**Background**

A builder of machine tools needs a motor for the feed axes of its lathes and milling machines. Each axis is driven through a toothed belt. The product is a permanent-magnet three-phase servo motor with a tachometer, an incremental encoder and a belt pulley. About 1,500 are needed a year. The maker is an electric motor works with its own winding and machining shops.

**Goals**

- Torque: 10.4 N m lasting without a fan, 80 N m for one second. Top speed: 2,000 rpm.
- Tachometer: 3 V at 1,000 rpm, within 5% from cold to running heat. Three digital signals for commutation.
- Belt pull of 1,500 N lasting and 300 N along the shaft. Bearing life of 8,000 hours at top speed.
- The tachometer's plug can leave on either side of the top, to order.
- The encoder can be changed without opening the motor's bearings.

**Constraints**

- Amplifier: 300 V link, 17 A lasting, 125 A peak.
- Machine face: flange 140 mm square, pilot 110 j6, four M10 screws on a 165 mm circle, tightened from behind. The body stays within the flange's square, connectors and rating plate apart.
- Shaft end 24 k6 by 50 mm. Pulley HTD 8M, 28 teeth, for a 30 mm belt.
- At most 520 mm behind the mounting face, and 145 mm above the shaft's axis with straight plugs fitted.
- At most 30 kg.
- Existing cables: power plug MIL-C-5015 size 22, 99 mm long; two M23 signal plugs, up to 70 mm long. Lengths are from the socket's seat.
- Encoder: 58 mm synchro flange, 41 mm long, with a 6 mm shaft and radial socket.
- Coolant and chips: IP65. Hall at 5 to 40 °C. Insulation class F.
- Press fits in the maker's shop are limited to 0.1 mm of interference. Tooling must suit runs of 1,500 a year.

## Design

Positions are counted from the mounting face toward the rear.

**What the brief asks of the structure**

- At 125 A the teeth begin to saturate, and I allow 6% for that. The torque constant must be 80 / (125 × 0.94) = 0.68 N m/A. Shaft, key and bonds are sized for the unsaturated 0.68 × 125 = 85 N m.
- The 28-tooth pulley is 69.9 mm across, so 85 N m pulls the belt with about 2,400 N.

**Torque in a 140 mm frame**

1. **Ferrite magnets and a long stack.** The stack is 210 mm long with a 78 mm bore. At 10.4 N m the shear on the rotor's surface is about 5.4 kPa, modest enough for a motor without a fan. Neodymium at twice the gap field would halve the stack. The length limit doesn't demand that, and neodymium loses coercivity as it warms, where ferrite gains it.

2. **Winding.** Six poles, 36 slots and 18 coils of 11 turns give 66 turns a phase. With two phases carrying current: 264 conductors × 0.315 T × 0.039 m × 0.21 m = 0.68 N m/A. That is with the magnets at 45 °C; at 100 °C they give 11% less, or 71 N m at the peak and 10.3 at 17 A. At 2,000 rpm the winding gives 0.68 × 209 = 142 V. The peak current takes about 80 V more in the hot copper, which leaves 78 V of the 300 V link for inductance.

3. **Rotor.** Thirty magnets, 10 mm thick, sit on a 56 mm core in five rings. Each ring is turned 2° from the last, which spreads the poles over one slot pitch against cogging. A bandage of 0.3 mm glass holds them and leaves a running gap of 0.7 mm. The core is of 3 mm stamped sheets with nibs that space the magnets.

4. **The magnets' limit.** The peak current sets 2,750 A a pole across 11 mm of magnet and gap, or 250 kA/m. With the magnets' own field I estimate 335 at the trailing edge, against a knee of 410 at 20 °C. The knee falls by up to 0.4% a degree in the cold. At 5 °C it lies at 385 and the edge sees 338, which leaves 12%. Magnets of 8 mm would see 393 there and lose strength for good. The gap field hardly changes with their thickness, since their inner faces narrow as they thicken.

**A body that sheds heat and stays in the square**

5. **Extruded housing between two cast shields.** A single casting would need about 2° of draft: 10 mm a side over 302 mm. An extrusion has none, and its ribs add about a quarter to the cooling surface. In 6063 aluminium it weighs about 3.4 kg. Cast iron would add over 5 kg and take the motor past 30 kg.

6. **Corner flutes.** The M10 screws lie 58.3 mm from both middle planes. The flutes leave about 3 mm round a 16 mm screw head.

7. **Stator joint.** At 115 °C the aluminium opens by 11.7e-6 × 95 × 125 = 0.14 mm against the steel. A dry fit at the shop's limit of 0.1 mm would let go. So a 124.9 mm stack goes into the 125 mm bore at 150 °C with epoxy, which sets in the opened gap. On cooling, the housing grips by 0.19 mm, and still by 0.05 mm at 115 °C. The same bore centres both shields.

8. **Tie bolts.** Four M6 bolts run from the rear shield into the flange. At 6 kN each, friction holds 4 × 6,000 × 0.12 × 0.065 = 187 N m against 85 N m. At 115 °C the housing's growth adds about 6 kN to each, and the washers press the shield at 280 MPa, past A356's yield: wider ones are needed.

**Belt pull on the shaft**

9. **Bearings.** The belt pulls 49 mm in front of the front bearing's middle, and the bearings stand 284.5 mm apart. A pull of 1,500 N loads the front one with 1,760 N. A 6205 (14 kN) would last about 4,200 hours at 2,000 rpm; the 6206 (19.5 kN) lasts about 11,000. It is located both ways and takes the 300 N. A 6205 at the rear floats under a wave washer, so the housing can grow.

10. **Shaft of C45.** The weakest section is the inner end of the keyway. There 2,400 N at 23 mm and 85 N m give 51 MPa of bending and 35 MPa of shear, together about 79 MPa before notch effects. Fatigue isn't shown: the notch factors of keyway and sharp shoulder must be worked out. The key's flank bears 7,080 N on 32 × 3 mm, or 74 MPa.

**Three measuring devices on one shaft**

11. **Tachometer behind the rear bearing.** Its magnets sit on a hub on the motor's shaft, so it needs no bearings or coupling. A ferrite ring would lose about 0.2% a degree, or 17% over 85 °C. Bonded samarium cobalt loses 0.04%, or 3.4%. A second magnet on the hub is to switch three Hall latches, which the model still lacks. The tachometer's stator and the latches share a carrier that turns in its seat for timing, then is clamped.

12. **Encoder outside, on an adapter.** A bellows coupling takes up misalignment. The adapter's 11 mm spigot centres the encoder before the coupling meets the shaft. A plugged hole underneath reaches the clamp screw.

**Plugs under 145 mm**

13. **Power plug parallel to the shaft.** Standing on the housing, a 99 mm plug would reach at least 169 mm above the axis. A cast connector base turns it forward, and its top lies at 123 mm.

14. **Tachometer plug on a slanted pad.** It stands 22.5° off the top and reaches about 130 mm with a 70 mm plug. A blank pad on the other side is there to be machined instead.

**Sealing and earthing**

15. O-rings seal the spigots, a lip seal the shaft, and flat gaskets the connector base and the power and tachometer sockets. The connector base stands on four bare corners, which earth it and set the gasket's squeeze.

**Making**

- Gravity die castings in A356: shields, tachometer housing, rear cover, connector base. They have mostly 1 to 2° of draft, and 1 to 2 mm of stock where they are machined. Bearing seats are turned in one chucking with the faces or spigots that locate them.
- Extrusion: housing, sawn, bored in one pass, ends turned true to the bore.
- Stamping: stator, rotor and tachometer sheets, 506 in each motor.
- Turning: shaft, hub, carrier, adapter, rotor end plates, end washer.
- Headed rod: tie bolts, longer than stock screws.
- Die-cut film: slot liners and wedges.
- Bought: magnets, bearings, seals, pulley, encoder, coupling, connectors, thermal switches.

**Leads**

- Three phase leads of 4 mm² and two thermal-switch leads rise through a grommet into the connector base. The earth lead has its own screw on the housing.
- Three 140 °C switches in series, one on each phase, warn before class F's 155 °C.
- The Hall board's harness has a loop, so the carrier can be turned while connected.

**Assembly**

1. Weld, line, wind and impregnate the stator; bond the hot housing over it.
2. Feed the leads up; fit earth, connector base and power socket.
3. Build and balance the rotor; lock it in the flange shield's bearing; press in the seal.
4. Bring rotor and flange into the housing on a guide, since the magnets pull.
5. Add the rear shield and tighten the tie bolts crosswise.
6. Fit the tachometer and its housing; connect and time it; close the rear cover.
7. Fit adapter, encoder and coupling; tighten the clamp from below and plug the hole.
8. Fit rating plate, key and pulley.

To change the encoder, remove the plug, loosen the clamp and undo the adapter's four screws. Three more screws part the encoder from the adapter, and the coupling moves to the new encoder.

**Check against the brief**

| Target | Verdict |
|---|---|
| 10.4 N m lasting | Missed with hot magnets: 10.3 N m. The stack must grow by about 2 mm, which the 26 mm for the peak cover, and its heating at 40 °C be worked out and tested: about 190 W of copper loss at 17 A, without a fan |
| 80 N m for 1 s | Missed likewise: 71 N m. The stack must grow by about 26 mm, then be tested from 5 °C up, where the magnets see about 338 kA/m against a knee of 385 |
| 2,000 rpm at 300 V | Met at 17 A: about 153 V, or 172 V with the longer stack. Peak torque at this speed is to be tested: 222 V, or about 247 V with the longer stack, before inductance, which has to be calculated first |
| Tachometer within 5%, three digital signals | To be tested once the latches are in |
| Bearing life 8,000 h at 1,500 N and 300 N | Met: about 11,000 h |
| 520 mm behind the face | Met: 466 mm, or 492 mm with the longer stack |
| 145 mm above the axis | Met: 130 mm |
| Body within 140 mm square | Not shown: drawn at the full 140 mm; order housing, flange and rear shield to minus limits |
| 30 kg | Met by estimate: 24.5 to 26.5 kg, and about 2 kg more with the longer stack |
| Plug on either side | Met: second pad |
| Encoder change | Met: bearings stay closed |
| IP65 | To be tested |
| Insulation class F | Met by the materials of both windings: the tachometer's slots are lined with PPSU film too, since PET would miss the class |
| Press fits up to 0.1 mm | Open: 0.06 mm drawn at the rotor core; seat and bore need limits that add at most 0.04 mm |
| Tooling for 1,500 a year | Met: gravity dies suit it, and 759,000 sheets repay stamping |
| Flange holes, shaft end, pulley, plugs, encoder | Met: sizes as given |
| Pilot 110 j6 | Met: +0.013 to −0.009 mm. Another 0.001 mm for the lathe would miss it, so this may cost some scrap; gauge every piece |

Weak spots still open: the tie bolts' washers are too narrow, the shaft's fatigue strength isn't shown, the bonded stator can't be taken out for repair, which the buyer must be asked about, and the connector base's front screws need a short angled key.

design.py (build123d, millimetres) builds the pieces and their assembly, and ends with product, the parts list, where each made piece names the folder of its shop programs. Its other words: bodies: what moves as one, the first standing still; joins: how the copies of a body hold; joints: a tree, each at 0 in the pose drawn; cables: drawn only; order: each copy with the way it comes from, and how far; show: about six seconds of the product at work; stands: false if it is held, hung or bolted down; mounted: what a wall, door or bench holds; part_of: the larger machine; carries: the load of its use; yearly: how many are made in a year; spec: the ratings, loads, sizes and flows of such a product; drives: what moves each axis; tolerances: datums, sizes and fits that matter, by piece. Part 1 of 3:

FILE: design.py
"""Permanent-magnet three-phase servo motor, frame 140: 10.4 N m lasting and 80 peak, 2,000 rpm, with tachometer, encoder and belt pulley."""

import functools
import math

from build123d import *


# Round pieces are built about their own z. In the motor that is x, counted from the flange face; their y points up.

# ---- Ratings
TORQUE_CONSTANT, RATED_TORQUE, PEAK_AMPS, TOP_RPM = 0.68, 10.4, 125, 2000  # N m/A, N m at 17 A, the amplifier's peak
DESIGN_TORQUE = TORQUE_CONSTANT * PEAK_AMPS  # shaft, key, core seat and bonds are sized for it
PEAK_TORQUE = 80  # the teeth begin to saturate, and take 6% of that

# ---- Frame
FRAME = 140
AXIS_HEIGHT = FRAME / 2
FLANGE_T, FLANGE_CORNER = 16, 10
PILOT_D, PILOT_H, PILOT_BORE = 110, 3.5, 100
PILOT_LIMITS = [-0.009, 0.013]  # j6 of ISO 286
MOUNT_CIRCLE, MOUNT_HOLE, MOUNT_SINK = 165, 11, 13
HOUSING_L = 302
FACE_HALF, FLUTE_R = 47, 12  # half the width of each ribbed face; floor of the corner flutes
RIB_PITCH, RIB_W, RIB_H, RIBS, RIB_EDGE = 6.2, 2.2, 4, 3, 0.6
VOID_WALL, VOID_LEGS, VOID_R = 3.5, (19, 11), 1.5  # hollows that keep the extrusion's walls even
TIE_Y, TIE_Z = 61, FACE_HALF - RIB_W / 2 - RIB_PITCH  # the tie bolts lie under the middle side ribs
TIE_HOLES = [(a * TIE_Y, b * TIE_Z) for a, b in ((1, 1), (-1, 1), (-1, -1), (1, -1))]
TIE_D, TIE_L, TIE_THREAD, TIE_HEAD, TIE_SOCKET = 6, 324, 24, (10, 6), (5, 3.3)
TIE_WASHER = (6.1, 9.9, 1.6)  # DIN 7980
SHIELD_X = FLANGE_T + HOUSING_L
SHIELD_T, COLLAR_D, COLLAR_L = 7, 131, 10
CASE_X, CASE_L, CASE_D, CASE_BEVEL = SHIELD_X + SHIELD_T + COLLAR_L, 48, 133, (2, 3)  # the tachometer housing
PAD_X = CASE_X + 22  # its parting line, which runs through the middle of both pads
PAD, PAD_TOP, PAD_SEAT, PAD_ANGLE, PAD_R = 30, 68.2, 66.8, 22.5, 1.5  # square socket pads, each side of the top
COVER_X, COVER_L, COVER_D, COVER_EDGE = CASE_X + CASE_L, 37, 127, 3
REAR_X = COVER_X + COVER_L
PLATE_L, PLATE_W, PLATE_T, PLATE_X, PLATE_Y, PLATE_PINS = 76, 40, 0.6, 66, 6, 71

# ---- Castings, registers and holes
STOCK, DRAFT, CAST_R = 1.5, 2, 2  # machining stock, degrees of draft and fillets of the gravity die castings
SHOW_DRAFT = 1  # on the outer faces
EDGE = 0.5  # chamfer of turned edges
SPIGOT_L, REGISTER_L, LEAD_IN = 7, 7.5, (0.5, 1.4)
SPIGOT_PLAY, CASE_PLAY = 0.04, 0.1  # close where a spigot centres a bearing or sensor, easy on the covers
MAIN_SPIGOT, CASE_SPIGOT, ADAPTER_SPIGOT = 125, 122, 60  # both shields centre in the stator's own bore
CORD, GROOVE_W, GROOVE_H, GROOVE_AT = 2, 2.65, 1.5, 2.2  # O-ring grooves in the spigots, 25% squeeze
GASKET_T, GASKET_GAP = 1, 0.8  # flat gaskets, loose and squeezed
PITCH = {2.5: 0.45, 3: 0.5, 4: 0.7, 5: 0.8, 6: 1, 8: 1.25, 12: 1.5}
CLEAR = {2.5: 2.9, 3: 3.4, 4: 4.5, 6: 6.6, 8: 9}
FLANGE_WEB, FLANGE_HUB, FLANGE_HUB_L, FLANGE_RING, FLANGE_RIBS, FLANGE_RIB = 8, 75, 33, 114, 8, (5, 19)
SHIELD_WEB, SHIELD_HUB, SHIELD_HUB_L, SHIELD_ROOM, SHIELD_HOLE = 3, 64, 23, 113, 28
SHIELD_LUG_CIRCLE, SHIELD_LUG_D = 108, 13
LUG_CIRCLE, LUG_D, CASE_ROOM, CASE_SOCKET_HOLE = 110, 10, 120, 20  # screws of tachometer housing and cover
CASE_SCREWS, COVER_SCREWS = (0, 90, 180, 270), (45, 135, 225, 315)
COVER_ROOM, COVER_WALL, COVER_HUB, COVER_HUB_L, COVER_SINK = 115, 5, 84, 13, (8, 13)
SCREW_SEAL = (4.2, 7.9, 1)  # DIN 7603 rings under the cover's screws
ACCESS_D, ACCESS_SEAT, ACCESS_SPOT, ACCESS_PAD = 12, 60.5, 18, (30, 53)  # key hole underneath, in line with the coupling's screw
PRY_ANGLES, PRY_FLOOR, PRY_W, PRY_R, PRY_DEPTH = (210, 330), 61.2, 12, 3, 2.5  # notches underneath, to lever the cover off its O-ring

# ---- Stator: 6 poles, 36 slots, 18 coils of 11 turns in star; 0.68 N m/A at 0.315 T in the gap, with the magnets at 45 C
SHEET = 0.5
STACK_X, STACK_L = 56.5, 210  # the end turns keep 3 mm from all earthed metal
SHEETS = round(STACK_L / SHEET)
STACK_MID = STACK_X + STACK_L / 2
# Housing and stack are joined at 150 C, on a mandrel that centres the stack from both ends of the bore. Filled epoxy sets in the gap of 0.29 that the heat opens;
# the cold housing is then shrunk on by 0.19, still by 0.05 at 115 C, and the bond is never pulled open
STATOR_D, STATOR_BORE, STATOR_PLAY = MAIN_SPIGOT, 78, 0.1
SLOTS, TOOTH_W, SLOT_MOUTH, SLOT_NECK, SLOT_SHOULDER, SLOT_ROUND = 36, 3, 2.2, 40, 40.8, 52.5
SEAMS, SEAM_R = 6, 1.5  # notches for the weld seams along the stack
NOTCH_ANGLE, NOTCH_W, NOTCH_FLOOR = 35, 4.3, 59.7  # one more notch, over a tooth, makes a keyway along the whole stack
STACK_TURN = 270 - NOTCH_ANGLE  # the keyway lies at the bottom
LOCK_D, LOCK_L, LOCK_DOG, LOCK_X = 6, 10, (4, 3), STACK_X + STACK_L - 10  # a set screw's dog runs in the keyway and clocks the stack as it goes in
STOP_RING, STOP_RING_W, STOP_RING_GAP = (127.3, 2.5, 2.65), 4, 16  # snap ring SB 125, the shoulder that the stack stops on: groove, ring, slot
LINER_T, LINER_CUFF, SLOT_PLAY, FILM_PLAY = 0.3, 3, 0.1, 0.02
WEDGE_ROUND, WEDGE_LEG = 41.4, 2.5  # the wedge is a U of film; its legs lap inside the liner's
COIL_FOOT, TAPE_T, TAPE_FROM = (41.8, 0.82), 0.15, 4  # the coil's inner end, and what it keeps from the teeth; tape round each end turn parts the phases
COIL_SPAN, COIL_HEAD, COIL_BUNDLE, COIL_LAYERS = 5, 31, (8, 6.4), (54.6, 46.2)
LINK_W, LINK_D, LINK_R = 9, 6, sum(COIL_LAYERS) / 2  # the coils' sleeved connections, laced onto the rear end turns
LINK_X = STACK_X + STACK_L + COIL_HEAD + LINK_D / 2
SWITCH_D, SWITCH_T, SWITCH_COILS, SWITCH_R = 9, 4, (8, 9, 10), 42  # one thermal switch on a rear end turn of each phase

# ---- Rotor: ferrite arcs in five rings, stepped through one slot pitch against cogging
# The peak current sets 2,750 A a pole against them: 250 kA/m, and 335 at the trailing edge with their own field. Their grade's knee lies at 410, at 385 in a hall of 5 C, and rises as they warm.
POLES, MAGNET_RINGS, MAGNET_ARC, MAGNET_T, MAGNET_L = 6, 5, 53, 10, 41.3
PACKET_L, MAGNET_SKEW = STACK_L / MAGNET_RINGS, 360 / SLOTS / MAGNET_RINGS
CORE_D, CORE_BORE, CORE_SHEET, CORE_HOLE, CORE_HOLES = 56, 32, 3, 5, 44  # strip 3 +-0.03, EN 10140: the shortest packet is 41.6, and still takes its magnets
NIB_W, NIB_H = 3.2, 1.2  # nibs on the core's rim set the magnets apart
PACKET_TURNS = [360 * k / POLES + (k - (MAGNET_RINGS - 1) / 2) * MAGNET_SKEW for k in range(MAGNET_RINGS)]
CORE_HOLE_ANGLES = [-turn for turn in PACKET_TURNS] + [360 / POLES]  # a stacking rod through the next hole of each packet sets the skew
CORE_SHEETS = round(STACK_L / CORE_SHEET)
ROTOR_D, BANDAGE_T, END_PLATE_T = CORE_D + 2 * MAGNET_T, 0.3, 4
CORE_PRESS, SEAT_SPARE = 0.06, 4  # the seat runs on past the rear end plate, which closes on the stack at any length within +-2.1

# ---- Shaft and bearings
SHAFT_D, SHAFT_END_L, SHAFT_THREAD = 24, 50, (8, 19, 24)  # IEC 60072 shaft end 24 k6 x 50, centre thread M8
KEY_W, KEY_H, KEY_L, KEY_SUNK, HUB_KEYWAY = 8, 7, 40, 4, 3.3  # DIN 6885
FRONT_BEARING, FRONT_BEARING_X, FRONT_SHOULDER = (30, 62, 16), 13, 54  # 6206, located
REAR_BEARING, REAR_BEARING_X = (25, 52, 15), 298  # 6205, floating
CREEP_GROOVE_H = 1.7  # an O-ring in the rear seat lets the bearing float and keeps it from creeping
JOURNAL_FIT = 0.01  # k5 and k6
JOURNAL_LIMITS, SHAFT_END_LIMITS = (0.002, 0.011), (0.002, 0.015)  # k5 and k6 of ISO 286, over the nominal size
FRONT_SEAT_D = FRONT_BEARING[1] - 0.025  # 62 N7, since the aluminium opens as it warms; the bearing has C3 clearance for it
BORE_CLIP, FRONT_CLIP, REAR_CLIP = (65, 2, 2.15), (28.6, 1.5, 1.6), (23.9, 1.2, 1.3)  # DIN 472, 471: groove, ring, slot
SHIM_BORE, SHIM_T, SEAL_X, SEAL_W, WAVE_H = 50, 1, 1.2, 7, 2.4
SHAFT_COLLAR, SHAFT_NECK, SHAFT_REST, SHAFT_TAIL, STUB_D = 36, 31, 24, 14, 10
REST_X, STUB_X, STUB_L, SHAFT_FLAT, CENTRE_HOLE = 317, 386, 14, (1, 8), (3, 2.6)

# ---- Pulley: a stock HTD 8M pulley of 28 teeth for a belt of 30, ordered with bore and keyway
PULLEY_TEETH, PULLEY_D, PULLEY_FACE, PULLEY_X = 28, 69.9, 38, -47
BELT_PULL, PEAK_BELT_PULL = 1500, round(2000 * DESIGN_TORQUE / PULLEY_D, -2)  # N
HTD_DEPTH, HTD_ROOT, HTD_FLANK, HTD_TIP = 3.6, 2.63, 7, 1  # the H8M groove of ISO 13050
RIM_D, RIM_SEAT, RIM_T, RIM_TIP = 75, 60, 2, 1.2
PULLEY_L, PULLEY_HUB, PULLEY_HUB_L = 50.5, 40, 6.5
END_WASHER_D, END_WASHER_T, END_SINK = 36, 6, 17.92

# ---- Tachometer: 6 poles, 18 slots, 3 V at 1,000 rpm; Hall latches for commutation
TACHO_X, TACHO_L, TACHO_D, TACHO_BORE, TACHO_GAP = 331, 8, 85, 46, 0.5
TACHO_SHEETS = round(TACHO_L / SHEET)
TACHO_SLOTS, TACHO_TOOTH, TACHO_MOUTH, TACHO_NECK, TACHO_SHOULDER, TACHO_ROUND = 18, 4.4, 1.8, 23.8, 24.8, 31.5
TACHO_SPAN, TACHO_HEAD, TACHO_BUNDLE, TACHO_LAYERS = 3, 9, (5, 2.6), (32.6, 27)
TACHO_LINER_T, TACHO_CUFF, TACHO_SEAMS, TACHO_SEAM_R = 0.2, 1, 3, 1
TACHO_TURN = 180 / TACHO_SLOTS  # a tooth lies under each Hall latch, so that it switches 30 electrical degrees after a phase's zero
INDEX_D, INDEX_PLAY, INDEX_NOTCH = 2, 0.1, 2.1  # dowels clock the stack to the board's screws, and both magnets to each other
STACK_PIN_R, STACK_PIN_ANGLE, STACK_PIN_L = 40.5, 60, 16
HUB_PIN_R, HUB_PIN_ANGLE, HUB_PIN_L = 19.8, 270, 8
HUB_X, HUB_L, HUB_BORE, HUB_PLAY, HUB_NECK, HUB_SCREW_X = 326, 36, 18, 0.02, 28, 357
RING_D, RING_BORE, RING_L = TACHO_BORE - 2 * TACHO_GAP, 37, 10
RING_X = TACHO_X + TACHO_L / 2 - RING_L / 2
POLE_RING_X, POLE_RING_BORE, POLE_RING_T, GLUE = 344.5, 31, 4, 0.06
CARRIER_X, CARRIER_L, CARRIER_D, CARRIER_ROOM = 329, 22, 91, 77
CARRIER_RIM, CARRIER_RIM_T, CARRIER_SUNK, CLAMP_CIRCLE = 98, 2.5, 2.3, 105
CLAMPS = (25, 115, 205, 295)  # between the tachometer housing's lugs, so that a key reaches them with only the cover off
BOARD_X, BOARD_T, BOARD_D, BOARD_BORE = CARRIER_X + CARRIER_L, 1.6, 92, 31
BOARD_CIRCLE, BOARD_SCREWS, BOARD_HOLE = 84, (90, 210, 330), 3.2
HEADER_POLES, HEADER_PITCH, HEADER_AT = 9, 2, (0, -36)  # on the board, as its parts' side is seen
WINDING_PADS = [(3.6 * (1.5 - k), 33) for k in range(4)]

# ---- Encoder: synchro flange 58, pilot 50, three M4 on 42
ADAPTER_D, ADAPTER_T, ADAPTER_HOLE, ADAPTER_CIRCLE = 84, 5, 30, 72
ADAPTER_SPIGOT_L = 11  # it centres the encoder before the coupling meets the shaft
ENCODER_X, ENCODER_D, ENCODER_BASE_L, ENCODER_CAP_L, ENCODER_ANGLE = REAR_X + ADAPTER_T, 58, 13, 28, 118
ENCODER_PILOT, ENCODER_PILOT_L, ENCODER_CIRCLE, ENCODER_SHAFT, ENCODER_SHAFT_L = 50, 3, 42, 6, 15
ENCODER_BOSS, ENCODER_BOSS_TOP = 27, 38
ENCODER_RING, ENCODER_RING_ROOM = 1.5, (54, 1.15)
ADAPTER_SCREWS = [ENCODER_ANGLE + 45 + 90 * k for k in range(4)]
ENCODER_SCREWS = [ENCODER_ANGLE + 120 * k for k in range(3)]
COUPLING_D, COUPLING_L, COUPLING_HUB, COUPLING_SCREW = 25, 28, 9, 8.3
ENCODER_COLLAR = 8  # on the encoder's shaft; the coupling stops on it
COUPLING_X = STUB_X + STUB_L - COUPLING_HUB
ACCESS_X = COUPLING_X + COUPLING_HUB / 2

# ---- Power connector base; its origin is the middle of its foot
BASE_X, BASE_Z = 291, FRAME + GASKET_GAP
FOOT, FOOT_T, FOOT_CORNER, FOOT_STOCK = 42, 4, 4, 2
FOOT_SCREWS = [(17, 17), (-15, 17), (-15, -17), (17, -17)]  # the front pair stands 2 further back, where a short key passes the socket's barrel
LAND = 27.5  # x + y beyond which the foot's bare corners stand on the bare housing: they earth the base and set the gasket's squeeze
TOWER_L, TOWER_W, TOWER_H, TOWER_WALL = 38, 39, 50, 4
NOSE_X, NOSE, NOSE_T, POWER_Z = -30, 42, 7, 31
REAR_NOTCH, FRONT_NOTCH, FRONT_NOTCH_H, NOTCH_R = (10.5, 11.5), (-11, 12.5), 36, 5
NOSE_BORE, NOSE_BORE_L, NOSE_WAY, NOSE_WAY_L, NOSE_TAP = 32.5, 10.4, 23.4, 24, (3, 8.5, 10)  # the cut-out of MIL-C-5015 size 22
NOSE_CORE, NOSE_COLLAR, NOSE_COLLAR_X, NOSE_NECK = 19, 36.5, -17.5, 28.4  # the walls round the socket's barrel and contacts
LEAD_HOLE, LEAD_X, EARTH_X = 14, BASE_X + 6, BASE_X - 9  # in the housing, under the base
GROMMET_BORE, GROMMET_GROOVE, GROMMET_LIPS, GROMMET_LIP_T = 11, 8, (16.5, 15.4), 1.5
POWER_LEAD, LEAD_PITCH, EARTH_WASHER = 3.2, 3.3, (4.3, 8, 0.5)

# ---- Sockets: flange, its thickness, screw spacing, thread, its pitch, length of the shell
POWER_SOCKET = (41, 4, 31.8, 34.9, 25.4 / 18, 22)  # MIL-C-5015 shell size 22
TACHO_SOCKET = (28, 2.5, 22.6, 23, 1, 15)  # M23, with the large flange
ENCODER_SOCKET = (25, 2.5, 19.8, 23, 1, 17)  # M23
POWER_POLES = {"U": (-6.3, 3), "V": (0, 7), "W": (6.3, 3), "PE": (0, -7), "T1": (-4.8, -5.5), "T2": (4.8, -5.5)}  # phases 4 apart, 3 from metal, 5.9 from T1 and T2
POWER_TAILS = [(*spot, 2 if pole[0] == "T" else 3.4) for pole, spot in POWER_POLES.items()]
SIGNAL_POLES = [(6 * math.cos(math.radians(40 * k)), 6 * math.sin(math.radians(40 * k))) for k in range(9)] + [(0, 2.2), (-1.9, -1.1), (1.9, -1.1)]
SIGNAL_TAILS = [(*spot, 1.6) for spot in SIGNAL_POLES]
POWER_BACK, SIGNAL_BACK = (32.2, 10.8), (19.6, 3.5)  # the barrel behind the flange, across and long
POWER_TAIL, SIGNAL_TAIL, EARTH_TAB = 6.4, 7, 0.6  # the contacts' ends behind it; the tab that earths the power socket's shell


# ---- Helpers
def polar(radius, angle):
    return radius * math.cos(math.radians(angle)), radius * math.sin(math.radians(angle))


def lean(length, angle=DRAFT):
    """What draft takes over a length."""
    return length * math.tan(math.radians(angle))


def blend(before, corner, after):
    """Start, middle and end of the arc that rounds a corner (u, v, radius)."""
    tip, radius = Vector(*corner[:2]), corner[2]
    a, b = (Vector(*before[:2]) - tip).normalized(), (Vector(*after[:2]) - tip).normalized()
    half = math.acos(a.dot(b)) / 2
    return tip + a * (radius / math.tan(half)), tip + (a + b).normalized() * (radius / math.sin(half) - radius), tip + b * (radius / math.tan(half))


def outline(corners, plane=Plane.XY):
    """A face through the corners; a third number rounds that corner."""
    turns = [blend(corners[k - 1], c, corners[(k + 1) % len(corners)]) if len(c) > 2 else (Vector(*c),) for k, c in enumerate(corners)]
    edges = []
    for turn, following in zip(turns, turns[1:] + turns[:1]):
        if len(turn) > 1:
            edges.append(Edge.make_three_point_arc(*turn))
        if (following[0] - turn[-1]).length > 1e-6:
            edges.append(Edge.make_line(turn[-1], following[0]))
    face = Face(Wire(edges))
    return plane.location * (face if face.normal_at().Z > 0 else -face)


def section(corners):
    """Half a section through the axis, from (radius, z) corners."""
    return outline(corners, Plane.XZ)


def band(inner, outer, z0, z1):
    """The section of a plain ring, from its diameters."""
    return section([(inner / 2, z0), (outer / 2, z0), (outer / 2, z1), (inner / 2, z1)])


def spigot(d, z, way, play=SPIGOT_PLAY, length=SPIGOT_L):
    """A spigot's contour from its root at z to its tip, without the groove."""
    r = (d - play) / 2
    return [(r, z), (r, z + way * (length - EDGE)), (r - EDGE, z + way * length)]


def ring_groove(d, z, way):
    """Floor diameter and the two walls of a spigot's O-ring groove."""
    return (d - 2 * GROOVE_H, *sorted((z + way * GROOVE_AT, z + way * (GROOVE_AT + GROOVE_W))))


def groove_section(d, z, way):
    floor, z0, z1 = ring_groove(d, z, way)
    return band(floor, d + 1, z0, z1)


def register(d, z, way):
    """The contour of the bore that takes a spigot, from its mouth at z, with a 20 degree lead-in for the O-ring."""
    return [(d / 2 + LEAD_IN[0], z), (d / 2, z + way * LEAD_IN[1]), (d / 2, z + way * REGISTER_L)]


def to_axis(contour, beyond):
    """All that a bore takes away: its contour, closed along the axis and past its mouth."""
    return section([(0, beyond), (contour[0][0], beyond), *contour, (0, contour[-1][1])])


def inset(corners, amount):
    """The same anticlockwise outline, drawn in by an amount."""
    moved = []
    for before, corner, after in zip(corners[-1:] + corners, corners, corners[1:] + corners[:1]):
        a, b = (Vector(*corner[:2]) - Vector(*before[:2])).normalized(), (Vector(*after[:2]) - Vector(*corner[:2])).normalized()
        point = Vector(*corner[:2]) + Vector(-a.Y - b.Y, a.X + b.X) * (amount / (1 + a.dot(b)))
        moved.append((point.X, point.Y, *[r - math.copysign(amount, a.cross(b).Z) for r in corner[2:]]))
    return moved


def drafted(corners, plane, length, angle=DRAFT):
    """Both ends of a body that narrows by its draft along the plane's normal, to be lofted."""
    return [outline(corners, plane), outline(inset(corners, lean(abs(length), angle)), plane.offset(length))]


def lugged_room(d, lugs, z0, z1, angle=DRAFT):
    """Both ends of a round cored room with lugs (angle, distance, radius) on its wall; it narrows from z0 to z1."""
    ends, round_r = [], 2 * CAST_R
    for z, less in ((z0, 0), (z1, lean(abs(z1 - z0), angle))):
        wall, points = d / 2 - less, []
        for (turn, far, r), following in zip(lugs, [lug[0] for lug in lugs[1:]] + [lugs[0][0] + 360]):
            reach = d / 2 - round_r
            aside = math.degrees(math.acos((reach**2 + far**2 - (r + round_r) ** 2) / (2 * reach * far)))
            flanks = []
            for side in (-1, 1):
                centre, out = Vector(polar(reach, turn + side * aside)), Vector(polar(1, turn + side * aside))
                to_lug = (Vector(polar(far, turn)) - centre).normalized()
                flanks.append([centre + v * (round_r - less) for v in (out, (out + to_lug).normalized(), to_lug)])
            points += [*flanks[0], Vector(polar(far - r - less, turn)), *flanks[1][::-1], Vector(polar(wall, (turn + following) / 2))]
        points = [p + Vector(0, 0, z) for p in points + points[:1]]
        ends.append(Face(Wire([Edge.make_three_point_arc(*points[k:k + 3]) for k in range(0, len(points) - 1, 2)])))
    return ends


def screw_lugs(angles, circle=LUG_CIRCLE, d=LUG_D):
    return [(angle, circle / 2, d / 2) for angle in sorted(angles)]


def floor_edges(part, z):
    """The rim of the floor that a core leaves at z."""
    return part.faces().filter_by(Plane.XY).filter_by_position(Axis.Z, z - 0.1, z + 0.1).sort_by(SortBy.AREA)[-1].outer_wire().edges()


def rim_edges(part, z):
    """The outline of a plate's face at z."""
    return part.faces().filter_by(Plane.XY).filter_by_position(Axis.Z, z - 0.1, z + 0.1).sort_by(lambda face: face.bounding_box().size.X)[-1].outer_wire().edges()


def tapped_hole(d, thread, drilled):
    """The section of a blind tapped hole that goes down from z = 0."""
    core = (d - PITCH[d]) / 2
    return section([(0, 0), (d / 2, 0), (d / 2, -thread), (core, -thread), (core, -drilled), (0, -drilled - core * math.tan(math.radians(20)))])


def tap(d, thread, drilled):
    with BuildPart() as hole:
        revolve(tapped_hole(d, thread, drilled), Axis.Z)
    return hole.part


def radial(angle, radius, z=0):
    """A plane on the side of a round piece; its x runs along the axis."""
    return Plane((*polar(radius, angle), z), x_dir=(0, 0, 1), z_dir=(*polar(1, angle), 0))


def square(spacing):
    return [(a * spacing / 2, b * spacing / 2) for a, b in ((1, 1), (-1, 1), (-1, -1), (1, -1))]


def four_sides(side):
    """The corners of one side, going anticlockwise, repeated round the square."""
    turned = []
    for _ in range(4):
        turned += side
        side = [(-c[1], c[0], *c[2:]) for c in side]
    return turned


# ---- Flange shield
FLANGE_PARTING = FLANGE_T + STOCK
FLANGE_SEAT = FRONT_BEARING_X + FRONT_BEARING[2]
BORE_CLIP_X = FRONT_BEARING_X - SHIM_T - BORE_CLIP[1]
BORE_CLIP_GROOVE = (BORE_CLIP[0], BORE_CLIP_X, BORE_CLIP_X + BORE_CLIP[2])
FLANGE_PILOT = [(PILOT_D / 2, 0), (PILOT_D / 2, EDGE - PILOT_H), (PILOT_D / 2 - EDGE, -PILOT_H)]
FLANGE_BORE = [(PILOT_BORE / 2 + EDGE, -PILOT_H), (PILOT_BORE / 2, EDGE - PILOT_H), (PILOT_BORE / 2, 0), (FRONT_BEARING[1] / 2 + LEAD_IN[0], 0),
               (FRONT_SEAT_D / 2, LEAD_IN[1]), (FRONT_SEAT_D / 2, FLANGE_SEAT)]


@functools.cache
def cast_flange_shield():
    top, front = FLANGE_T + SPIGOT_L + STOCK, -PILOT_H - STOCK
    bore, ring = FRONT_BEARING[1] / 2 - STOCK, MAIN_SPIGOT / 2 + STOCK
    with BuildPart() as casting:
        with BuildSketch(Plane.XY.offset(FLANGE_PARTING)):
            RectangleRounded(FRAME, FRAME, FLANGE_CORNER)
        extrude(amount=-(FLANGE_T + 2 * STOCK), taper=SHOW_DRAFT)
        Cylinder(MAIN_SPIGOT / 2 + 2 * CAST_R + 1, 3 * FLANGE_T, mode=Mode.SUBTRACT)
        revolve(section([  # web, pilot, spigot and bearing hub
            (FRAME / 2 - 1, -STOCK), (FRAME / 2 - 1, FLANGE_PARTING), (ring + lean(SPIGOT_L), FLANGE_PARTING, CAST_R), (ring, top), (FLANGE_RING / 2, top),
            (FLANGE_RING / 2 - lean(top - FLANGE_WEB), FLANGE_WEB, 1.5 * CAST_R), (FLANGE_HUB / 2 + lean(FLANGE_HUB_L - FLANGE_WEB), FLANGE_WEB, 1.5 * CAST_R),
            (FLANGE_HUB / 2, FLANGE_HUB_L, CAST_R), (FRONT_SHOULDER / 2, FLANGE_HUB_L), (FRONT_SHOULDER / 2 + lean(FLANGE_HUB_L - FLANGE_SEAT + STOCK), FLANGE_SEAT - STOCK),
            (bore - lean(FLANGE_SEAT), FLANGE_SEAT - STOCK, 1), (bore, -STOCK), (PILOT_BORE / 2 - STOCK - lean(PILOT_H), -STOCK, CAST_R), (PILOT_BORE / 2 - STOCK, front),
            (PILOT_D / 2 + STOCK, front), (PILOT_D / 2 + STOCK + lean(PILOT_H), -STOCK, CAST_R)]), Axis.Z)
        with BuildSketch(Plane.XY.offset(FLANGE_WEB - 1)):  # ribs
            with PolarLocations((FLANGE_HUB + FLANGE_RING) / 4, FLANGE_RIBS):
                Rectangle((FLANGE_RING - FLANGE_HUB) / 2 + 5, FLANGE_RIB[0] + 1)
        extrude(amount=FLANGE_RIB[1] - FLANGE_WEB + 1, taper=DRAFT)
        fillet(casting.edges(Select.NEW).filter_by_position(Axis.Z, 0, FLANGE_RIB[1] + 0.1), 1.5)
    return casting.part


def make_flange_shield():
    end = FLANGE_T + SPIGOT_L
    with BuildPart() as shield:
        add(cast_flange_shield())
        revolve(section([(FRAME, 0), *FLANGE_PILOT, (0, -PILOT_H), (0, -10), (FRAME, -10)]), Axis.Z, mode=Mode.SUBTRACT)
        revolve(to_axis(FLANGE_BORE, -10), Axis.Z, mode=Mode.SUBTRACT)
        revolve(band(0, *BORE_CLIP_GROOVE), Axis.Z, mode=Mode.SUBTRACT)
        revolve(section([(FRAME, FLANGE_T), *spigot(MAIN_SPIGOT, FLANGE_T, 1), (PILOT_D / 2, end), (PILOT_D / 2, end + 5), (FRAME, end + 5)]), Axis.Z, mode=Mode.SUBTRACT)
        revolve(groove_section(MAIN_SPIGOT, FLANGE_T, 1), Axis.Z, mode=Mode.SUBTRACT)
        with Locations((0, 0, FLANGE_T)):
            with PolarLocations(MOUNT_CIRCLE / 2, 4, 45):
                CounterSinkHole(MOUNT_HOLE / 2, MOUNT_SINK / 2, FLANGE_T, 90)
            with Locations(*TIE_HOLES):
                Hole(TIE_D / 2, FLANGE_T)  # M6
        chamfer(rim_edges(shield, 0) + rim_edges(shield, FLANGE_T), EDGE)
        with Locations(Rot(X=180)):
            with PolarLocations(MOUNT_CIRCLE / 2, 4, 45):
                CounterSinkHole(MOUNT_HOLE / 2, MOUNT_HOLE / 2 + EDGE, FLANGE_T, 90)
    return shield.part


# ---- Housing
def housing_corners():
    """The extruded outline: a flat with three ribs on either side of it, then a flute, four times round."""
    out, half = FRAME / 2, [(FRAME / 2, FACE_HALF, RIB_EDGE)]
    for k in range(RIBS):
        a, b, floor = FACE_HALF - RIB_W - k * RIB_PITCH, FACE_HALF - (k + 1) * RIB_PITCH, (RIB_PITCH - RIB_W) / 2 - 0.2
        half += [(out, a, RIB_EDGE), (out - RIB_H, a, floor), (out - RIB_H, b, floor), (out, b, RIB_EDGE)]
    return four_sides([*[(x, -y, r) for x, y, r in half], *half[::-1], (FACE_HALF, FACE_HALF, FLUTE_R)])


FOOT_HOLES, FOOT_TAP = [(BASE_X + x, y) for x, y in FOOT_SCREWS], (4, 6.3, 7.4)  # blind, so that no thread passes the gasket by
STOP_X = STACK_X - STOP_RING[1]
STOP_GROOVE = (STOP_RING[0], STOP_X - FLANGE_T, STOP_X - FLANGE_T + STOP_RING[2])
PIN_HOLES, PIN_DEPTH = [(PLATE_X + way * PLATE_PINS / 2, PLATE_Y) for way in (-1, 1)], 4.6


def housing_profile(bore):
    out, side = FRAME / 2 - RIB_H - VOID_WALL, FACE_HALF - VOID_WALL
    void = [(out, side - VOID_LEGS[0], VOID_R), (out, side, VOID_R), (out - VOID_LEGS[1], side, VOID_R)]
    with BuildSketch() as profile:
        add(outline(housing_corners()))
        Circle(bore / 2, mode=Mode.SUBTRACT)
        with PolarLocations(0, 4):
            add([outline(void), outline([(x, -y, r) for x, y, r in void])], mode=Mode.SUBTRACT)
        with Locations(*TIE_HOLES):
            Circle(CLEAR[TIE_D] / 2, mode=Mode.SUBTRACT)
    return profile.sketch


def make_housing():
    top = Plane((0, FRAME / 2, -FLANGE_T), x_dir=(0, 0, 1), z_dir=(0, 1, 0))
    with BuildPart() as housing:
        extrude(housing_profile(STATOR_D), amount=HOUSING_L)
        bevel = extrude(section([(FRAME / 2 - 2 * EDGE, -EDGE), (FRAME / 2 + EDGE, -EDGE), (FRAME / 2 + EDGE, 2 * EDGE)]), amount=FRAME / 2, both=True, mode=Mode.PRIVATE)
        with PolarLocations(0, 4):  # the four faces are chamfered where they meet the flange's chamfer
            add(bevel, mode=Mode.SUBTRACT)
        revolve(to_axis(register(MAIN_SPIGOT, 0, 1)[:2], -1), Axis.Z, mode=Mode.SUBTRACT)
        revolve(to_axis(register(MAIN_SPIGOT, HOUSING_L, -1)[:2], HOUSING_L + 1), Axis.Z, mode=Mode.SUBTRACT)
        revolve(band(0, *STOP_GROOVE), Axis.Z, mode=Mode.SUBTRACT)
        with Locations(top):
            with Locations((LEAD_X, 0)):
                Hole(LEAD_HOLE / 2, 15)
            with Locations(*FOOT_HOLES):
                add(tap(*FOOT_TAP), mode=Mode.SUBTRACT)
            with Locations((EARTH_X, 0)):
                Hole(4 / 2, 15)  # M4
            with Locations(*PIN_HOLES):
                Hole(2 / 2, PIN_DEPTH)
        with Locations(radial(270, FRAME / 2, LOCK_X - FLANGE_T)):
            Hole(LOCK_D / 2, 15)  # M6
    return housing.part


# ---- Rear shield; z = 0 is the face on the housing
SHIELD_SEAT = REAR_BEARING_X + REAR_BEARING[2] + WAVE_H - SHIELD_X
COLLAR_END = SHIELD_T + COLLAR_L
SHIELD_END = COLLAR_END + SPIGOT_L
SHIELD_BORE = [(REAR_BEARING[1] / 2 + EDGE, -SHIELD_HUB_L), (REAR_BEARING[1] / 2, 2 * EDGE - SHIELD_HUB_L), (REAR_BEARING[1] / 2, SHIELD_SEAT)]
CREEP_RING_X = REAR_BEARING_X + REAR_BEARING[2] / 2
CREEP_GROOVE = (REAR_BEARING[1] + 2 * CREEP_GROOVE_H, CREEP_RING_X - SHIELD_X - GROOVE_W / 2, CREEP_RING_X - SHIELD_X + GROOVE_W / 2)
SHIELD_COLLAR = [(COLLAR_D / 2, SHIELD_T), (COLLAR_D / 2, COLLAR_END - EDGE), (COLLAR_D / 2 - EDGE, COLLAR_END), *spigot(CASE_SPIGOT, COLLAR_END, 1, CASE_PLAY)]
CARRIER_SEAT = [(CARRIER_RIM / 2 + 0.3, SHIELD_END), (CARRIER_RIM / 2, SHIELD_END - 0.3), (CARRIER_RIM / 2, SHIELD_END - CARRIER_SUNK)]
SHIELD_TAPS = [polar(LUG_CIRCLE / 2, a) for a in CASE_SCREWS] + [polar(CLAMP_CIRCLE / 2, a) for a in CLAMPS]
SHIELD_TAP = (4, 12, 15)
SHIELD_PLATE = four_sides([(FRAME / 2, -FACE_HALF, CAST_R), (FRAME / 2, FACE_HALF, CAST_R), (FACE_HALF, FACE_HALF, FLUTE_R)])


@functools.cache
def cast_rear_shield():
    front, rear, hub = -SPIGOT_L - STOCK, SHIELD_END + STOCK, -SHIELD_HUB_L - STOCK
    ring, collar, step, bore = MAIN_SPIGOT / 2 + STOCK, COLLAR_D / 2 + 1, CASE_SPIGOT / 2 + STOCK, REAR_BEARING[1] / 2 - STOCK
    with BuildPart() as casting:
        loft(drafted(SHIELD_PLATE, Plane.XY.offset(-STOCK), SHIELD_T + 2 * STOCK, SHOW_DRAFT))
        Cylinder(FRAME / 2 - 1, 4 * SHIELD_T, mode=Mode.SUBTRACT)
        revolve(section([  # web, both spigots, collar and bearing hub
            (FRAME / 2 - 0.5, -STOCK), (FRAME / 2 - 0.5, SHIELD_T + STOCK), (collar + lean(COLLAR_L), SHIELD_T + STOCK, CAST_R), (collar, COLLAR_END + STOCK),
            (step + lean(SPIGOT_L), COLLAR_END + STOCK, CAST_R), (step, rear), (SHIELD_HOLE / 2, rear), (SHIELD_HOLE / 2, SHIELD_WEB),
            (SHIELD_HOLE / 2 + lean(SHIELD_WEB - SHIELD_SEAT + STOCK), SHIELD_SEAT - STOCK), (bore - lean(SHIELD_SEAT + SHIELD_HUB_L), SHIELD_SEAT - STOCK, CAST_R), (bore, hub),
            (SHIELD_HUB / 2, hub), (SHIELD_HUB / 2 + lean(-hub - SHIELD_WEB), -SHIELD_WEB, 1.5 * CAST_R), (FLANGE_RING / 2 - lean(-front - SHIELD_WEB), -SHIELD_WEB, 1.5 * CAST_R),
            (FLANGE_RING / 2, front), (ring, front), (ring + lean(SPIGOT_L), -STOCK, CAST_R)]), Axis.Z)
        loft(lugged_room(SHIELD_ROOM, screw_lugs(CASE_SCREWS + CLAMPS, SHIELD_LUG_CIRCLE, SHIELD_LUG_D), rear, SHIELD_WEB), mode=Mode.SUBTRACT)
        fillet(floor_edges(casting, SHIELD_WEB), CAST_R)
    return casting.part


def make_rear_shield():
    with BuildPart() as shield:
        add(cast_rear_shield())
        revolve(section([(FRAME, 0), *spigot(MAIN_SPIGOT, 0, -1), (PILOT_D / 2, -SPIGOT_L), (PILOT_D / 2, -SHIELD_HUB_L), (0, -SHIELD_HUB_L), (0, -30), (FRAME, -30)]), Axis.Z, mode=Mode.SUBTRACT)
        revolve(to_axis(SHIELD_BORE, -30), Axis.Z, mode=Mode.SUBTRACT)
        revolve(band(0, *CREEP_GROOVE), Axis.Z, mode=Mode.SUBTRACT)
        revolve(section([(FRAME, SHIELD_T), *SHIELD_COLLAR, (0, SHIELD_END), (0, 30), (FRAME, 30)]), Axis.Z, mode=Mode.SUBTRACT)
        revolve(to_axis(CARRIER_SEAT, 30), Axis.Z, mode=Mode.SUBTRACT)
        revolve(groove_section(MAIN_SPIGOT, 0, -1), Axis.Z, mode=Mode.SUBTRACT)
        revolve(groove_section(CASE_SPIGOT, COLLAR_END, 1), Axis.Z, mode=Mode.SUBTRACT)
        with Locations(*[(x, y, SHIELD_T) for x, y in TIE_HOLES]):
            Hole(CLEAR[TIE_D] / 2, SHIELD_T)
        with Locations(*[(x, y, SHIELD_END) for x, y in SHIELD_TAPS]):
            add(tap(*SHIELD_TAP), mode=Mode.SUBTRACT)
        chamfer(rim_edges(shield, SHIELD_T), EDGE)
    return shield.part


# ---- Tachometer housing; z = 0 is its parting line
TACHO_ANGLE = 90 - PAD_ANGLE
PAD_TAP = (3, 5.5, 6.3)  # blind, so that no thread passes the gasket by
CASE_START, CASE_END = CASE_X - PAD_X, COVER_X - PAD_X
CASE_FRONT = [(COLLAR_D / 2 - EDGE, CASE_START), (COLLAR_D / 2 - EDGE + 2, CASE_START + 2)]
CASE_REAR = [(COLLAR_D / 2 - CASE_BEVEL[0], CASE_END), (COLLAR_D / 2 + CASE_BEVEL[0] / 2, CASE_END - 1.5 * CASE_BEVEL[1])]


@functools.cache
def cast_tacho_housing():
    start, end, side = CASE_START - STOCK, CASE_END + STOCK, (PAD + lean(PAD)) / 2
    with BuildPart() as casting:
        revolve(section([(0, start), (CASE_D / 2 - lean(-start), start), (CASE_D / 2, 0), (CASE_D / 2 - lean(end), end), (0, end)]), Axis.Z)
        pad = [(PAD_TOP - 10, -side), (PAD_TOP, -side, PAD_R), (PAD_TOP, side, PAD_R), (PAD_TOP - 10, side)]
        with BuildPart(mode=Mode.PRIVATE) as pads:
            for angle in (TACHO_ANGLE, 180 - TACHO_ANGLE):  # the socket's pad, and a blank one for the other way out
                for way in (-1, 1):
                    loft(drafted(pad, Plane.XY.rotated((0, 0, angle)), way * PAD / 2))
        add(pads.part)
        fillet(casting.edges(Select.NEW), PAD_R)
        loft(lugged_room(CASE_ROOM, screw_lugs(CASE_SCREWS), start, 0), mode=Mode.SUBTRACT)
        loft(lugged_room(CASE_ROOM, screw_lugs(COVER_SCREWS), end, 0), mode=Mode.SUBTRACT)
    return casting.part


def make_tacho_housing():
    with BuildPart() as housing:
        add(cast_tacho_housing())
        for end, bevel, way in ((CASE_START, CASE_FRONT, -1), (CASE_END, CASE_REAR, 1)):
            revolve(section([(0, end), *bevel, (FRAME, bevel[1][1]), (FRAME, way * CASE_L), (0, way * CASE_L)]), Axis.Z, mode=Mode.SUBTRACT)
            revolve(to_axis(register(CASE_SPIGOT, end, -way), way * CASE_L), Axis.Z, mode=Mode.SUBTRACT)
        with Locations(*[polar(LUG_CIRCLE / 2, a) for a in CASE_SCREWS]):
            Hole(CLEAR[4] / 2)
        with Locations(*[polar(LUG_CIRCLE / 2, a) for a in COVER_SCREWS]):
            Hole(4 / 2)  # M4
        with Locations(radial(TACHO_ANGLE, PAD_SEAT)):
            Box(CASE_L, CASE_L, 5, align=(Align.CENTER, Align.CENTER, Align.MIN), mode=Mode.SUBTRACT)
            Hole(CASE_SOCKET_HOLE / 2, 11)
            with Locations(*square(TACHO_SOCKET[2])):
                add(tap(*PAD_TAP), mode=Mode.SUBTRACT)
    return housing.part


# ---- Rear cover; z = 0 is the face on the tachometer housing
COVER_SPIGOT = [(COVER_D / 2 + 0.5, 1), (COVER_D / 2 - 0.5, 0), *spigot(CASE_SPIGOT, 0, -1, CASE_PLAY)]
COVER_BORE = [*register(ADAPTER_SPIGOT, COVER_L, -1)[:2], (ADAPTER_SPIGOT / 2, COVER_L - COVER_HUB_L - 1)]
COVER_TAP = (4, 8.5, 10.7)
ACCESS_ANGLE = 270 + math.degrees(math.asin(COUPLING_SCREW / COVER_ROOM * 2))


def key_hole(z):
    """The spot face of the key hole, under the coupling's screw."""
    return Plane((COUPLING_SCREW, -ACCESS_SEAT, z), x_dir=(0, 0, 1), z_dir=(0, -1, 0))


@functools.cache
def cast_rear_cover():
    front, rear, floor, hub = -SPIGOT_L - STOCK, COVER_L + STOCK, COVER_L - COVER_WALL, COVER_L - COVER_HUB_L
    bore = ADAPTER_SPIGOT / 2 - STOCK
    with BuildPart() as casting:
        revolve(section([(0, front), (COVER_D / 2 - lean(-front, 6), front), (COVER_D / 2, 0), (COVER_D / 2 - lean(rear, SHOW_DRAFT), rear, COVER_EDGE + STOCK), (0, rear)]), Axis.Z)
        loft(lugged_room(COVER_ROOM, sorted([*screw_lugs(COVER_SCREWS), (ACCESS_ANGLE, ACCESS_PAD[1] + ACCESS_PAD[0], ACCESS_PAD[0])]), front, floor, 1.5), mode=Mode.SUBTRACT)
        fillet(floor_edges(casting, floor), CAST_R)
        revolve(section([(0, hub), (COVER_HUB / 2, hub, CAST_R), (COVER_HUB / 2 + lean(floor - hub), floor, CAST_R), (COVER_HUB / 2 + 3, floor), (COVER_HUB / 2 + 3, floor + 1), (0, floor + 1)]), Axis.Z)
        revolve(section([(0, hub), (bore - lean(rear - hub), hub), (bore, rear), (0, rear)]), Axis.Z, mode=Mode.SUBTRACT)
    return casting.part


def make_rear_cover():
    with BuildPart() as cover:
        add(cast_rear_cover())
        revolve(section([(FRAME, 1), *COVER_SPIGOT, (0, -SPIGOT_L), (0, -10), (FRAME, -10)]), Axis.Z, mode=Mode.SUBTRACT)
        revolve(groove_section(CASE_SPIGOT, 0, -1), Axis.Z, mode=Mode.SUBTRACT)
        revolve(band(0, 2 * FRAME, COVER_L, COVER_L + 5), Axis.Z, mode=Mode.SUBTRACT)
        revolve(to_axis(COVER_BORE, COVER_L + 5), Axis.Z, mode=Mode.SUBTRACT)
        with Locations(*[(*polar(LUG_CIRCLE / 2, a), COVER_L) for a in COVER_SCREWS]):
            CounterBoreHole(CLEAR[4] / 2, COVER_SINK[0] / 2, COVER_SINK[1])
        with Locations(*[(*polar(ADAPTER_CIRCLE / 2, a), COVER_L) for a in ADAPTER_SCREWS]):
            add(tap(*COVER_TAP), mode=Mode.SUBTRACT)
        with Locations(key_hole(ACCESS_X - COVER_X).offset(4)):
            CounterBoreHole(ACCESS_D / 2, ACCESS_SPOT / 2, 4, 17)  # M12 x 1.5, spot-faced for a DIN 908 plug
        with BuildSketch():
            for angle in PRY_ANGLES:
                with Locations(polar(PRY_FLOOR + PRY_R, angle)):
                    SlotOverall(PRY_W, 2 * PRY_R, rotation=angle + 90)
        extrude(amount=PRY_DEPTH, mode=Mode.SUBTRACT)
    return cover.part


# ---- Encoder adapter; z = 0 is the face on the cover
ADAPTER_OUTSIDE = [*spigot(ADAPTER_SPIGOT, 0, -1, length=ADAPTER_SPIGOT_L)[::-1], (ADAPTER_D / 2 - EDGE, 0), (ADAPTER_D / 2, EDGE), (ADAPTER_D / 2, ADAPTER_T - EDGE), (ADAPTER_D / 2 - EDGE, ADAPTER_T)]
ADAPTER_RECESS = [(ENCODER_RING_ROOM[0] / 2, ADAPTER_T), (ENCODER_RING_ROOM[0] / 2, ADAPTER_T - ENCODER_RING_ROOM[1]), (ENCODER_PILOT / 2, ADAPTER_T - ENCODER_RING_ROOM[1]),
                  (ENCODER_PILOT / 2, ADAPTER_T - ENCODER_PILOT_L - 0.3), (ADAPTER_HOLE / 2, ADAPTER_T - ENCODER_PILOT_L - 0.3), (ADAPTER_HOLE / 2, -ADAPTER_SPIGOT_L)]


def make_encoder_adapter():
    with BuildPart() as adapter:
        revolve(section(ADAPTER_OUTSIDE + ADAPTER_RECESS), Axis.Z)
        revolve(groove_section(ADAPTER_SPIGOT, 0, -1), Axis.Z, mode=Mode.SUBTRACT)
        with Locations(*[polar(ADAPTER_CIRCLE / 2, a) for a in ADAPTER_SCREWS], *[polar(ENCODER_CIRCLE / 2, a) for a in ENCODER_SCREWS]):
            Hole(CLEAR[4] / 2)
    return adapter.part


# ---- Power connector base: parted down its middle, cored from below and from the nose
SOCKET_AXIS = Axis((0, 0, POWER_Z), (1, 0, 0))


def base_room():
    """The plan of the room inside the base, at its foot."""
    end, side = TOWER_L / 2 - TOWER_WALL, TOWER_W / 2 - TOWER_WALL
    front, rear, slim = FRONT_NOTCH[0] + TOWER_WALL, REAR_NOTCH[0] - TOWER_WALL, FRONT_NOTCH[1] - TOWER_WALL
    half = [(-end, slim, 3), (front, slim, 3), (front, side, 3), (rear, side, 3), (rear, slim, 3), (end, slim, 3)]
    return [(x, -y, r) for x, y, r in half] + half[::-1]


def about_socket(contour):
    """Half a section through the socket's axis, from (x, radius) corners."""
    return outline([(contour[0][0], 0), *contour, (contour[-1][0], 0)], Plane((0, 0, POWER_Z), x_dir=(1, 0, 0), z_dir=(0, 0, -1)))


def gasket_seat(reach):
    """The corners of the square that stands on its tip between the foot's lands."""
    return [polar(reach, angle) for angle in (0, 90, 180, 270)]


def base_cores():
    """What the two slides form."""
    with BuildPart() as foot:
        loft(drafted(base_room(), Plane.XY.offset(-FOOT_STOCK), TOWER_H - TOWER_WALL + FOOT_STOCK, 1.5))
        fillet(foot.faces().sort_by(Axis.Z)[-1].edges(), 1.5)
    mouth, floor, end = NOSE_BORE / 2 - STOCK, NOSE_X + NOSE_BORE_L - STOCK, TOWER_WALL - TOWER_L / 2 + 4
    with BuildPart() as nose:
        revolve(about_socket([(NOSE_X - STOCK, mouth), (floor, mouth - lean(NOSE_BORE_L), 1.5), (floor, NOSE_CORE / 2, 1.5), (end, NOSE_CORE / 2 - lean(end - floor))]), SOCKET_AXIS)
    return foot.part, nose.part

@functools.cache
def solid_connector_base():
    back, nose, chin = TOWER_L / 2, NOSE_X + NOSE_T, POWER_Z - NOSE / 2
    with BuildPart() as half:
        loft(drafted([(-back, 1), (back, 1), (back, TOWER_H, 1.5), (nose - 2, TOWER_H), (nose - 2, chin + 2), (-back, chin + 2, 1.5)], Plane.XZ, TOWER_W / 2, SHOW_DRAFT))
        x, y = REAR_NOTCH
        extrude(outline([(x, -y, NOTCH_R), (x - lean(FOOT - y), -FOOT), (FOOT, -FOOT), (FOOT, -y - lean(FOOT - x))]), amount=2 * TOWER_H, both=True, mode=Mode.SUBTRACT)
        roof = half.faces().sort_by(Axis.Z)[-1].edges()
        fillet([edge for edge in roof if edge.center().Y < -REAR_NOTCH[1] and edge.center().X > 0 or edge.center().Y < 0.1 - TOWER_W / 2], 1.4)
        x, y = FRONT_NOTCH
        loft(drafted([(nose - 3, 0), (x, 0), (x, FRONT_NOTCH_H, 3), (nose - 3, FRONT_NOTCH_H)], Plane.XZ.offset(FOOT / 2), y - FOOT / 2), mode=Mode.SUBTRACT)
        loft(drafted([(NOSE_X - STOCK, chin), (nose, chin), (nose, chin + NOSE), (NOSE_X - STOCK, chin + NOSE)], Plane.XZ, NOSE / 2, SHOW_DRAFT))
        fillet(half.faces().sort_by(Axis.Y)[0].edges().sort_by(Axis.Z)[::3], 3)
        revolve(about_socket([(nose - 1, NOSE_COLLAR / 2), (NOSE_COLLAR_X, NOSE_COLLAR / 2), (NOSE_COLLAR_X + 0.2, NOSE_NECK / 2), (x + 2, NOSE_NECK / 2)]), SOCKET_AXIS)
        split(bisect_by=Plane.XZ)
        edge = FOOT / 2 - lean(FOOT / 2, SHOW_DRAFT)
        with BuildPart() as foot:
            extrude(outline([(-FOOT / 2, 0), (-edge, -FOOT / 2, FOOT_CORNER), (edge, -FOOT / 2, FOOT_CORNER), (FOOT / 2, 0)]), amount=2 * FOOT_T, both=True)
            split(bisect_by=Plane((0, 3.5 - FOOT_SCREWS[0][1], FOOT_T), z_dir=(0, lean(1, 0.6), -1)))  # the least draft, under the screws' heads
            split(bisect_by=Plane((0, 0, -FOOT_STOCK), z_dir=(0, lean(1, SHOW_DRAFT), 1)))
        mirror(about=Plane.XZ)
    return half.part


def cast_connector_base():
    with BuildPart() as casting:
        add(solid_connector_base())
        add(base_cores(), mode=Mode.SUBTRACT)
    return casting.part


def make_connector_base():
    face = Plane((NOSE_X, 0, POWER_Z), x_dir=(0, -1, 0), z_dir=(-1, 0, 0))
    with BuildPart() as base:
        add(cast_connector_base())
        split(bisect_by=Plane.XY.offset(-GASKET_GAP))
        extrude(outline(gasket_seat(LAND)), amount=-FOOT_STOCK, mode=Mode.SUBTRACT)
        split(bisect_by=face, keep=Keep.BOTTOM)
        with Locations(*[(x, y, FOOT_T + 1) for x, y in FOOT_SCREWS]):
            Hole(CLEAR[4] / 2, FOOT_T + 2)
        with Locations(face):
            CounterBoreHole(NOSE_WAY / 2, NOSE_BORE / 2, NOSE_BORE_L, NOSE_WAY_L)
            with Locations(*square(POWER_SOCKET[2])):
                add(tap(*NOSE_TAP), mode=Mode.SUBTRACT)
    return base.part


def gasket_corners():
    """An octagon that leaves the rubber room to bulge beside the lands."""
    half = LAND - 0.7 - FOOT / 2
    return four_sides([(FOOT / 2, -half, 2), (FOOT / 2, half, 2)])


def make_base_gasket():
    with BuildPart() as gasket:
        with BuildSketch():
            add(outline(gasket_corners()))
            add(outline(base_room()), mode=Mode.SUBTRACT)
        extrude(amount=GASKET_T)
    return gasket.part


PLATE_HOLE = 2.3


def make_rating_plate():
    with BuildPart() as plate:
        with BuildSketch():
            RectangleRounded(PLATE_L, PLATE_W, 0.5)
            with GridLocations(PLATE_PINS, 0, 2, 1):
                Circle(PLATE_HOLE / 2, mode=Mode.SUBTRACT)
        extrude(amount=PLATE_T)
    return plate.part


# ---- Stators
def flank(x, slots, tooth):
    """Half the width of a slot between parallel teeth, at x along it."""
    return (x * math.sin(math.pi / slots) - tooth / 2) / math.cos(math.pi / slots)


def inscribed(x, slots, tooth):
    """The radius of the circle at x that touches both flanks."""
    return x * math.sin(math.pi / slots) - tooth / 2


def slot(bore, slots, tooth, mouth, neck, shoulder, centre):
    """A pear-shaped slot along +x, with its mouth through the bore."""
    r, half = inscribed(centre, slots, tooth), math.pi / slots
    side = [(bore / 2 - 1, mouth / 2), (neck, mouth / 2), (shoulder, flank(shoulder, slots, tooth)), (centre - r * math.sin(half), r * math.cos(half))]
    with BuildSketch() as sketch:
        with BuildLine():
            Polyline(*side[::-1], *[(x, -y) for x, y in side])
            ThreePointArc((side[-1][0], -side[-1][1]), (centre + r, 0), side[-1])
        make_face()
    return sketch.sketch


MAIN_SLOT = (STATOR_BORE, SLOTS, TOOTH_W, SLOT_MOUTH, SLOT_NECK, SLOT_SHOULDER, SLOT_ROUND)
TACHO_SLOT = (TACHO_BORE, TACHO_SLOTS, TACHO_TOOTH, TACHO_MOUTH, TACHO_NECK, TACHO_SHOULDER, TACHO_ROUND)


def key_notch():
    """The corners of the notch for the set screw."""
    half = [(NOTCH_FLOOR, NOTCH_W / 2, 0.3), (STATOR_D / 2 + 1, NOTCH_W / 2)]
    return [(*polar(math.hypot(x, y), NOTCH_ANGLE + math.degrees(math.atan2(way * y, x))), *r) for way in (1, -1) for x, y, *r in half[::-way]]


def make_stator_lamination():
    with BuildPart() as lamination:
        with BuildSketch():
            Circle((STATOR_D - STATOR_PLAY) / 2)
            Circle(STATOR_BORE / 2, mode=Mode.SUBTRACT)
            with PolarLocations(0, SLOTS):
                add(slot(*MAIN_SLOT), mode=Mode.SUBTRACT)
            with PolarLocations(STATOR_D / 2, SEAMS, 180 / SLOTS):
                Circle(SEAM_R, mode=Mode.SUBTRACT)
            add(outline(key_notch()), mode=Mode.SUBTRACT)
        extrude(amount=SHEET)
    return lamination.part


TACHO_SEAM_SPOTS = [polar(TACHO_D / 2, STACK_PIN_ANGLE - TACHO_TURN + 360 * (k + 0.5) / TACHO_SEAMS) for k in range(TACHO_SEAMS)]
INDEX_HOLE = polar(STACK_PIN_R, STACK_PIN_ANGLE - TACHO_TURN)


def make_tacho_lamination():
    with BuildPart() as lamination:
        with BuildSketch():
            Circle((TACHO_D - GLUE) / 2)
            Circle(TACHO_BORE / 2, mode=Mode.SUBTRACT)
            with PolarLocations(0, TACHO_SLOTS):
                add(slot(*TACHO_SLOT), mode=Mode.SUBTRACT)
            with Locations(*TACHO_SEAM_SPOTS):
                Circle(TACHO_SEAM_R, mode=Mode.SUBTRACT)
            with Locations(INDEX_HOLE):
                Circle((INDEX_D + INDEX_PLAY) / 2, mode=Mode.SUBTRACT)
        extrude(amount=SHEET)
    return lamination.part


LINER_L, TACHO_LINER_L = STACK_L + 2 * LINER_CUFF, TACHO_L + 2 * TACHO_CUFF
# Folded films: thickness, inner radius, degrees by which each leg closes in, leg, length
LINER = (LINER_T, inscribed(SLOT_ROUND, SLOTS, TOOTH_W) - SLOT_PLAY - LINER_T, 180 / SLOTS, SLOT_ROUND - SLOT_SHOULDER - 0.4, LINER_L)
WEDGE = (LINER_T, inscribed(WEDGE_ROUND, SLOTS, TOOTH_W) - SLOT_PLAY - FILM_PLAY - 2 * LINER_T, -180 / SLOTS, WEDGE_LEG, LINER_L)
TACHO_LINER = (TACHO_LINER_T, inscribed(TACHO_ROUND, TACHO_SLOTS, TACHO_TOOTH) - SLOT_PLAY - TACHO_LINER_T, 180 / TACHO_SLOTS, TACHO_ROUND - TACHO_SHOULDER - 0.6, TACHO_LINER_L)


def folded_film(thick, inner, splay, leg, length):
    """Insulating film, folded into a U; the origin is the middle of its bend."""
    with BuildPart() as film:
        with BuildSketch():
            with BuildLine():
                roots = [Vector(polar(radius, 90 + splay)) for radius in (inner, inner + thick)]
                for root in roots:
                    ThreePointArc(root, (root.length, 0), (root.X, -root.Y))
                side = [roots[0], *[root + Vector(polar(leg, 180 + splay)) for root in roots], roots[1]]
                for way in (1, -1):
                    Polyline(*[(point.X, way * point.Y) for point in side])
            make_face()
        extrude(amount=length)
    return film.part


def make_slot_liner():
    return folded_film(*LINER)


def make_slot_wedge():
    return folded_film(*WEDGE)


def make_tacho_liner():
    return folded_film(*TACHO_LINER)


def bundle(inner, outer, length):
    """The section of a bundle of wires: two round ends, length apart along x."""
    tilt = 90 + math.degrees(math.asin((outer - inner) / length))
    a, b = Vector(-length / 2, 0) + Vector(polar(inner, tilt)), Vector(length / 2, 0) + Vector(polar(outer, tilt))
    a2, b2 = Vector(a.X, -a.Y), Vector(b.X, -b.Y)
    return Face(Wire([Edge.make_line(a2, b2), Edge.make_three_point_arc(b2, (length / 2 + outer, 0), b), Edge.make_line(b, a), Edge.make_three_point_arc(a, (-length / 2 - inner, 0), a2)]))


# Windings: slots, tooth, each end of a coil's side (where, how far off the teeth), straight length, span, height, section and layers of the end turns
MAIN_WINDING = (SLOTS, TOOTH_W, COIL_FOOT, (SLOT_ROUND, SLOT_PLAY + LINER_T + GLUE / 2), LINER_L, COIL_SPAN, COIL_HEAD - LINER_CUFF - TAPE_T - FILM_PLAY, COIL_BUNDLE, COIL_LAYERS)
TACHO_FILM = SLOT_PLAY + TACHO_LINER_T + GLUE / 2
TACHO_WINDING = (TACHO_SLOTS, TACHO_TOOTH, (TACHO_SHOULDER + 2.2, TACHO_FILM), (TACHO_ROUND, TACHO_FILM), TACHO_LINER_L, TACHO_SPAN, TACHO_HEAD - TACHO_CUFF, TACHO_BUNDLE, TACHO_LAYERS)
TURN_STEPS = [(0, 0, 0), (0, 0, 0.14), (0.015, 0.8, 0.32), (0.1, 1, 0.53), (0.23, 1, 0.73), (0.36, 0.9, 0.91)]  # of the span, of the way to the layer, of the height
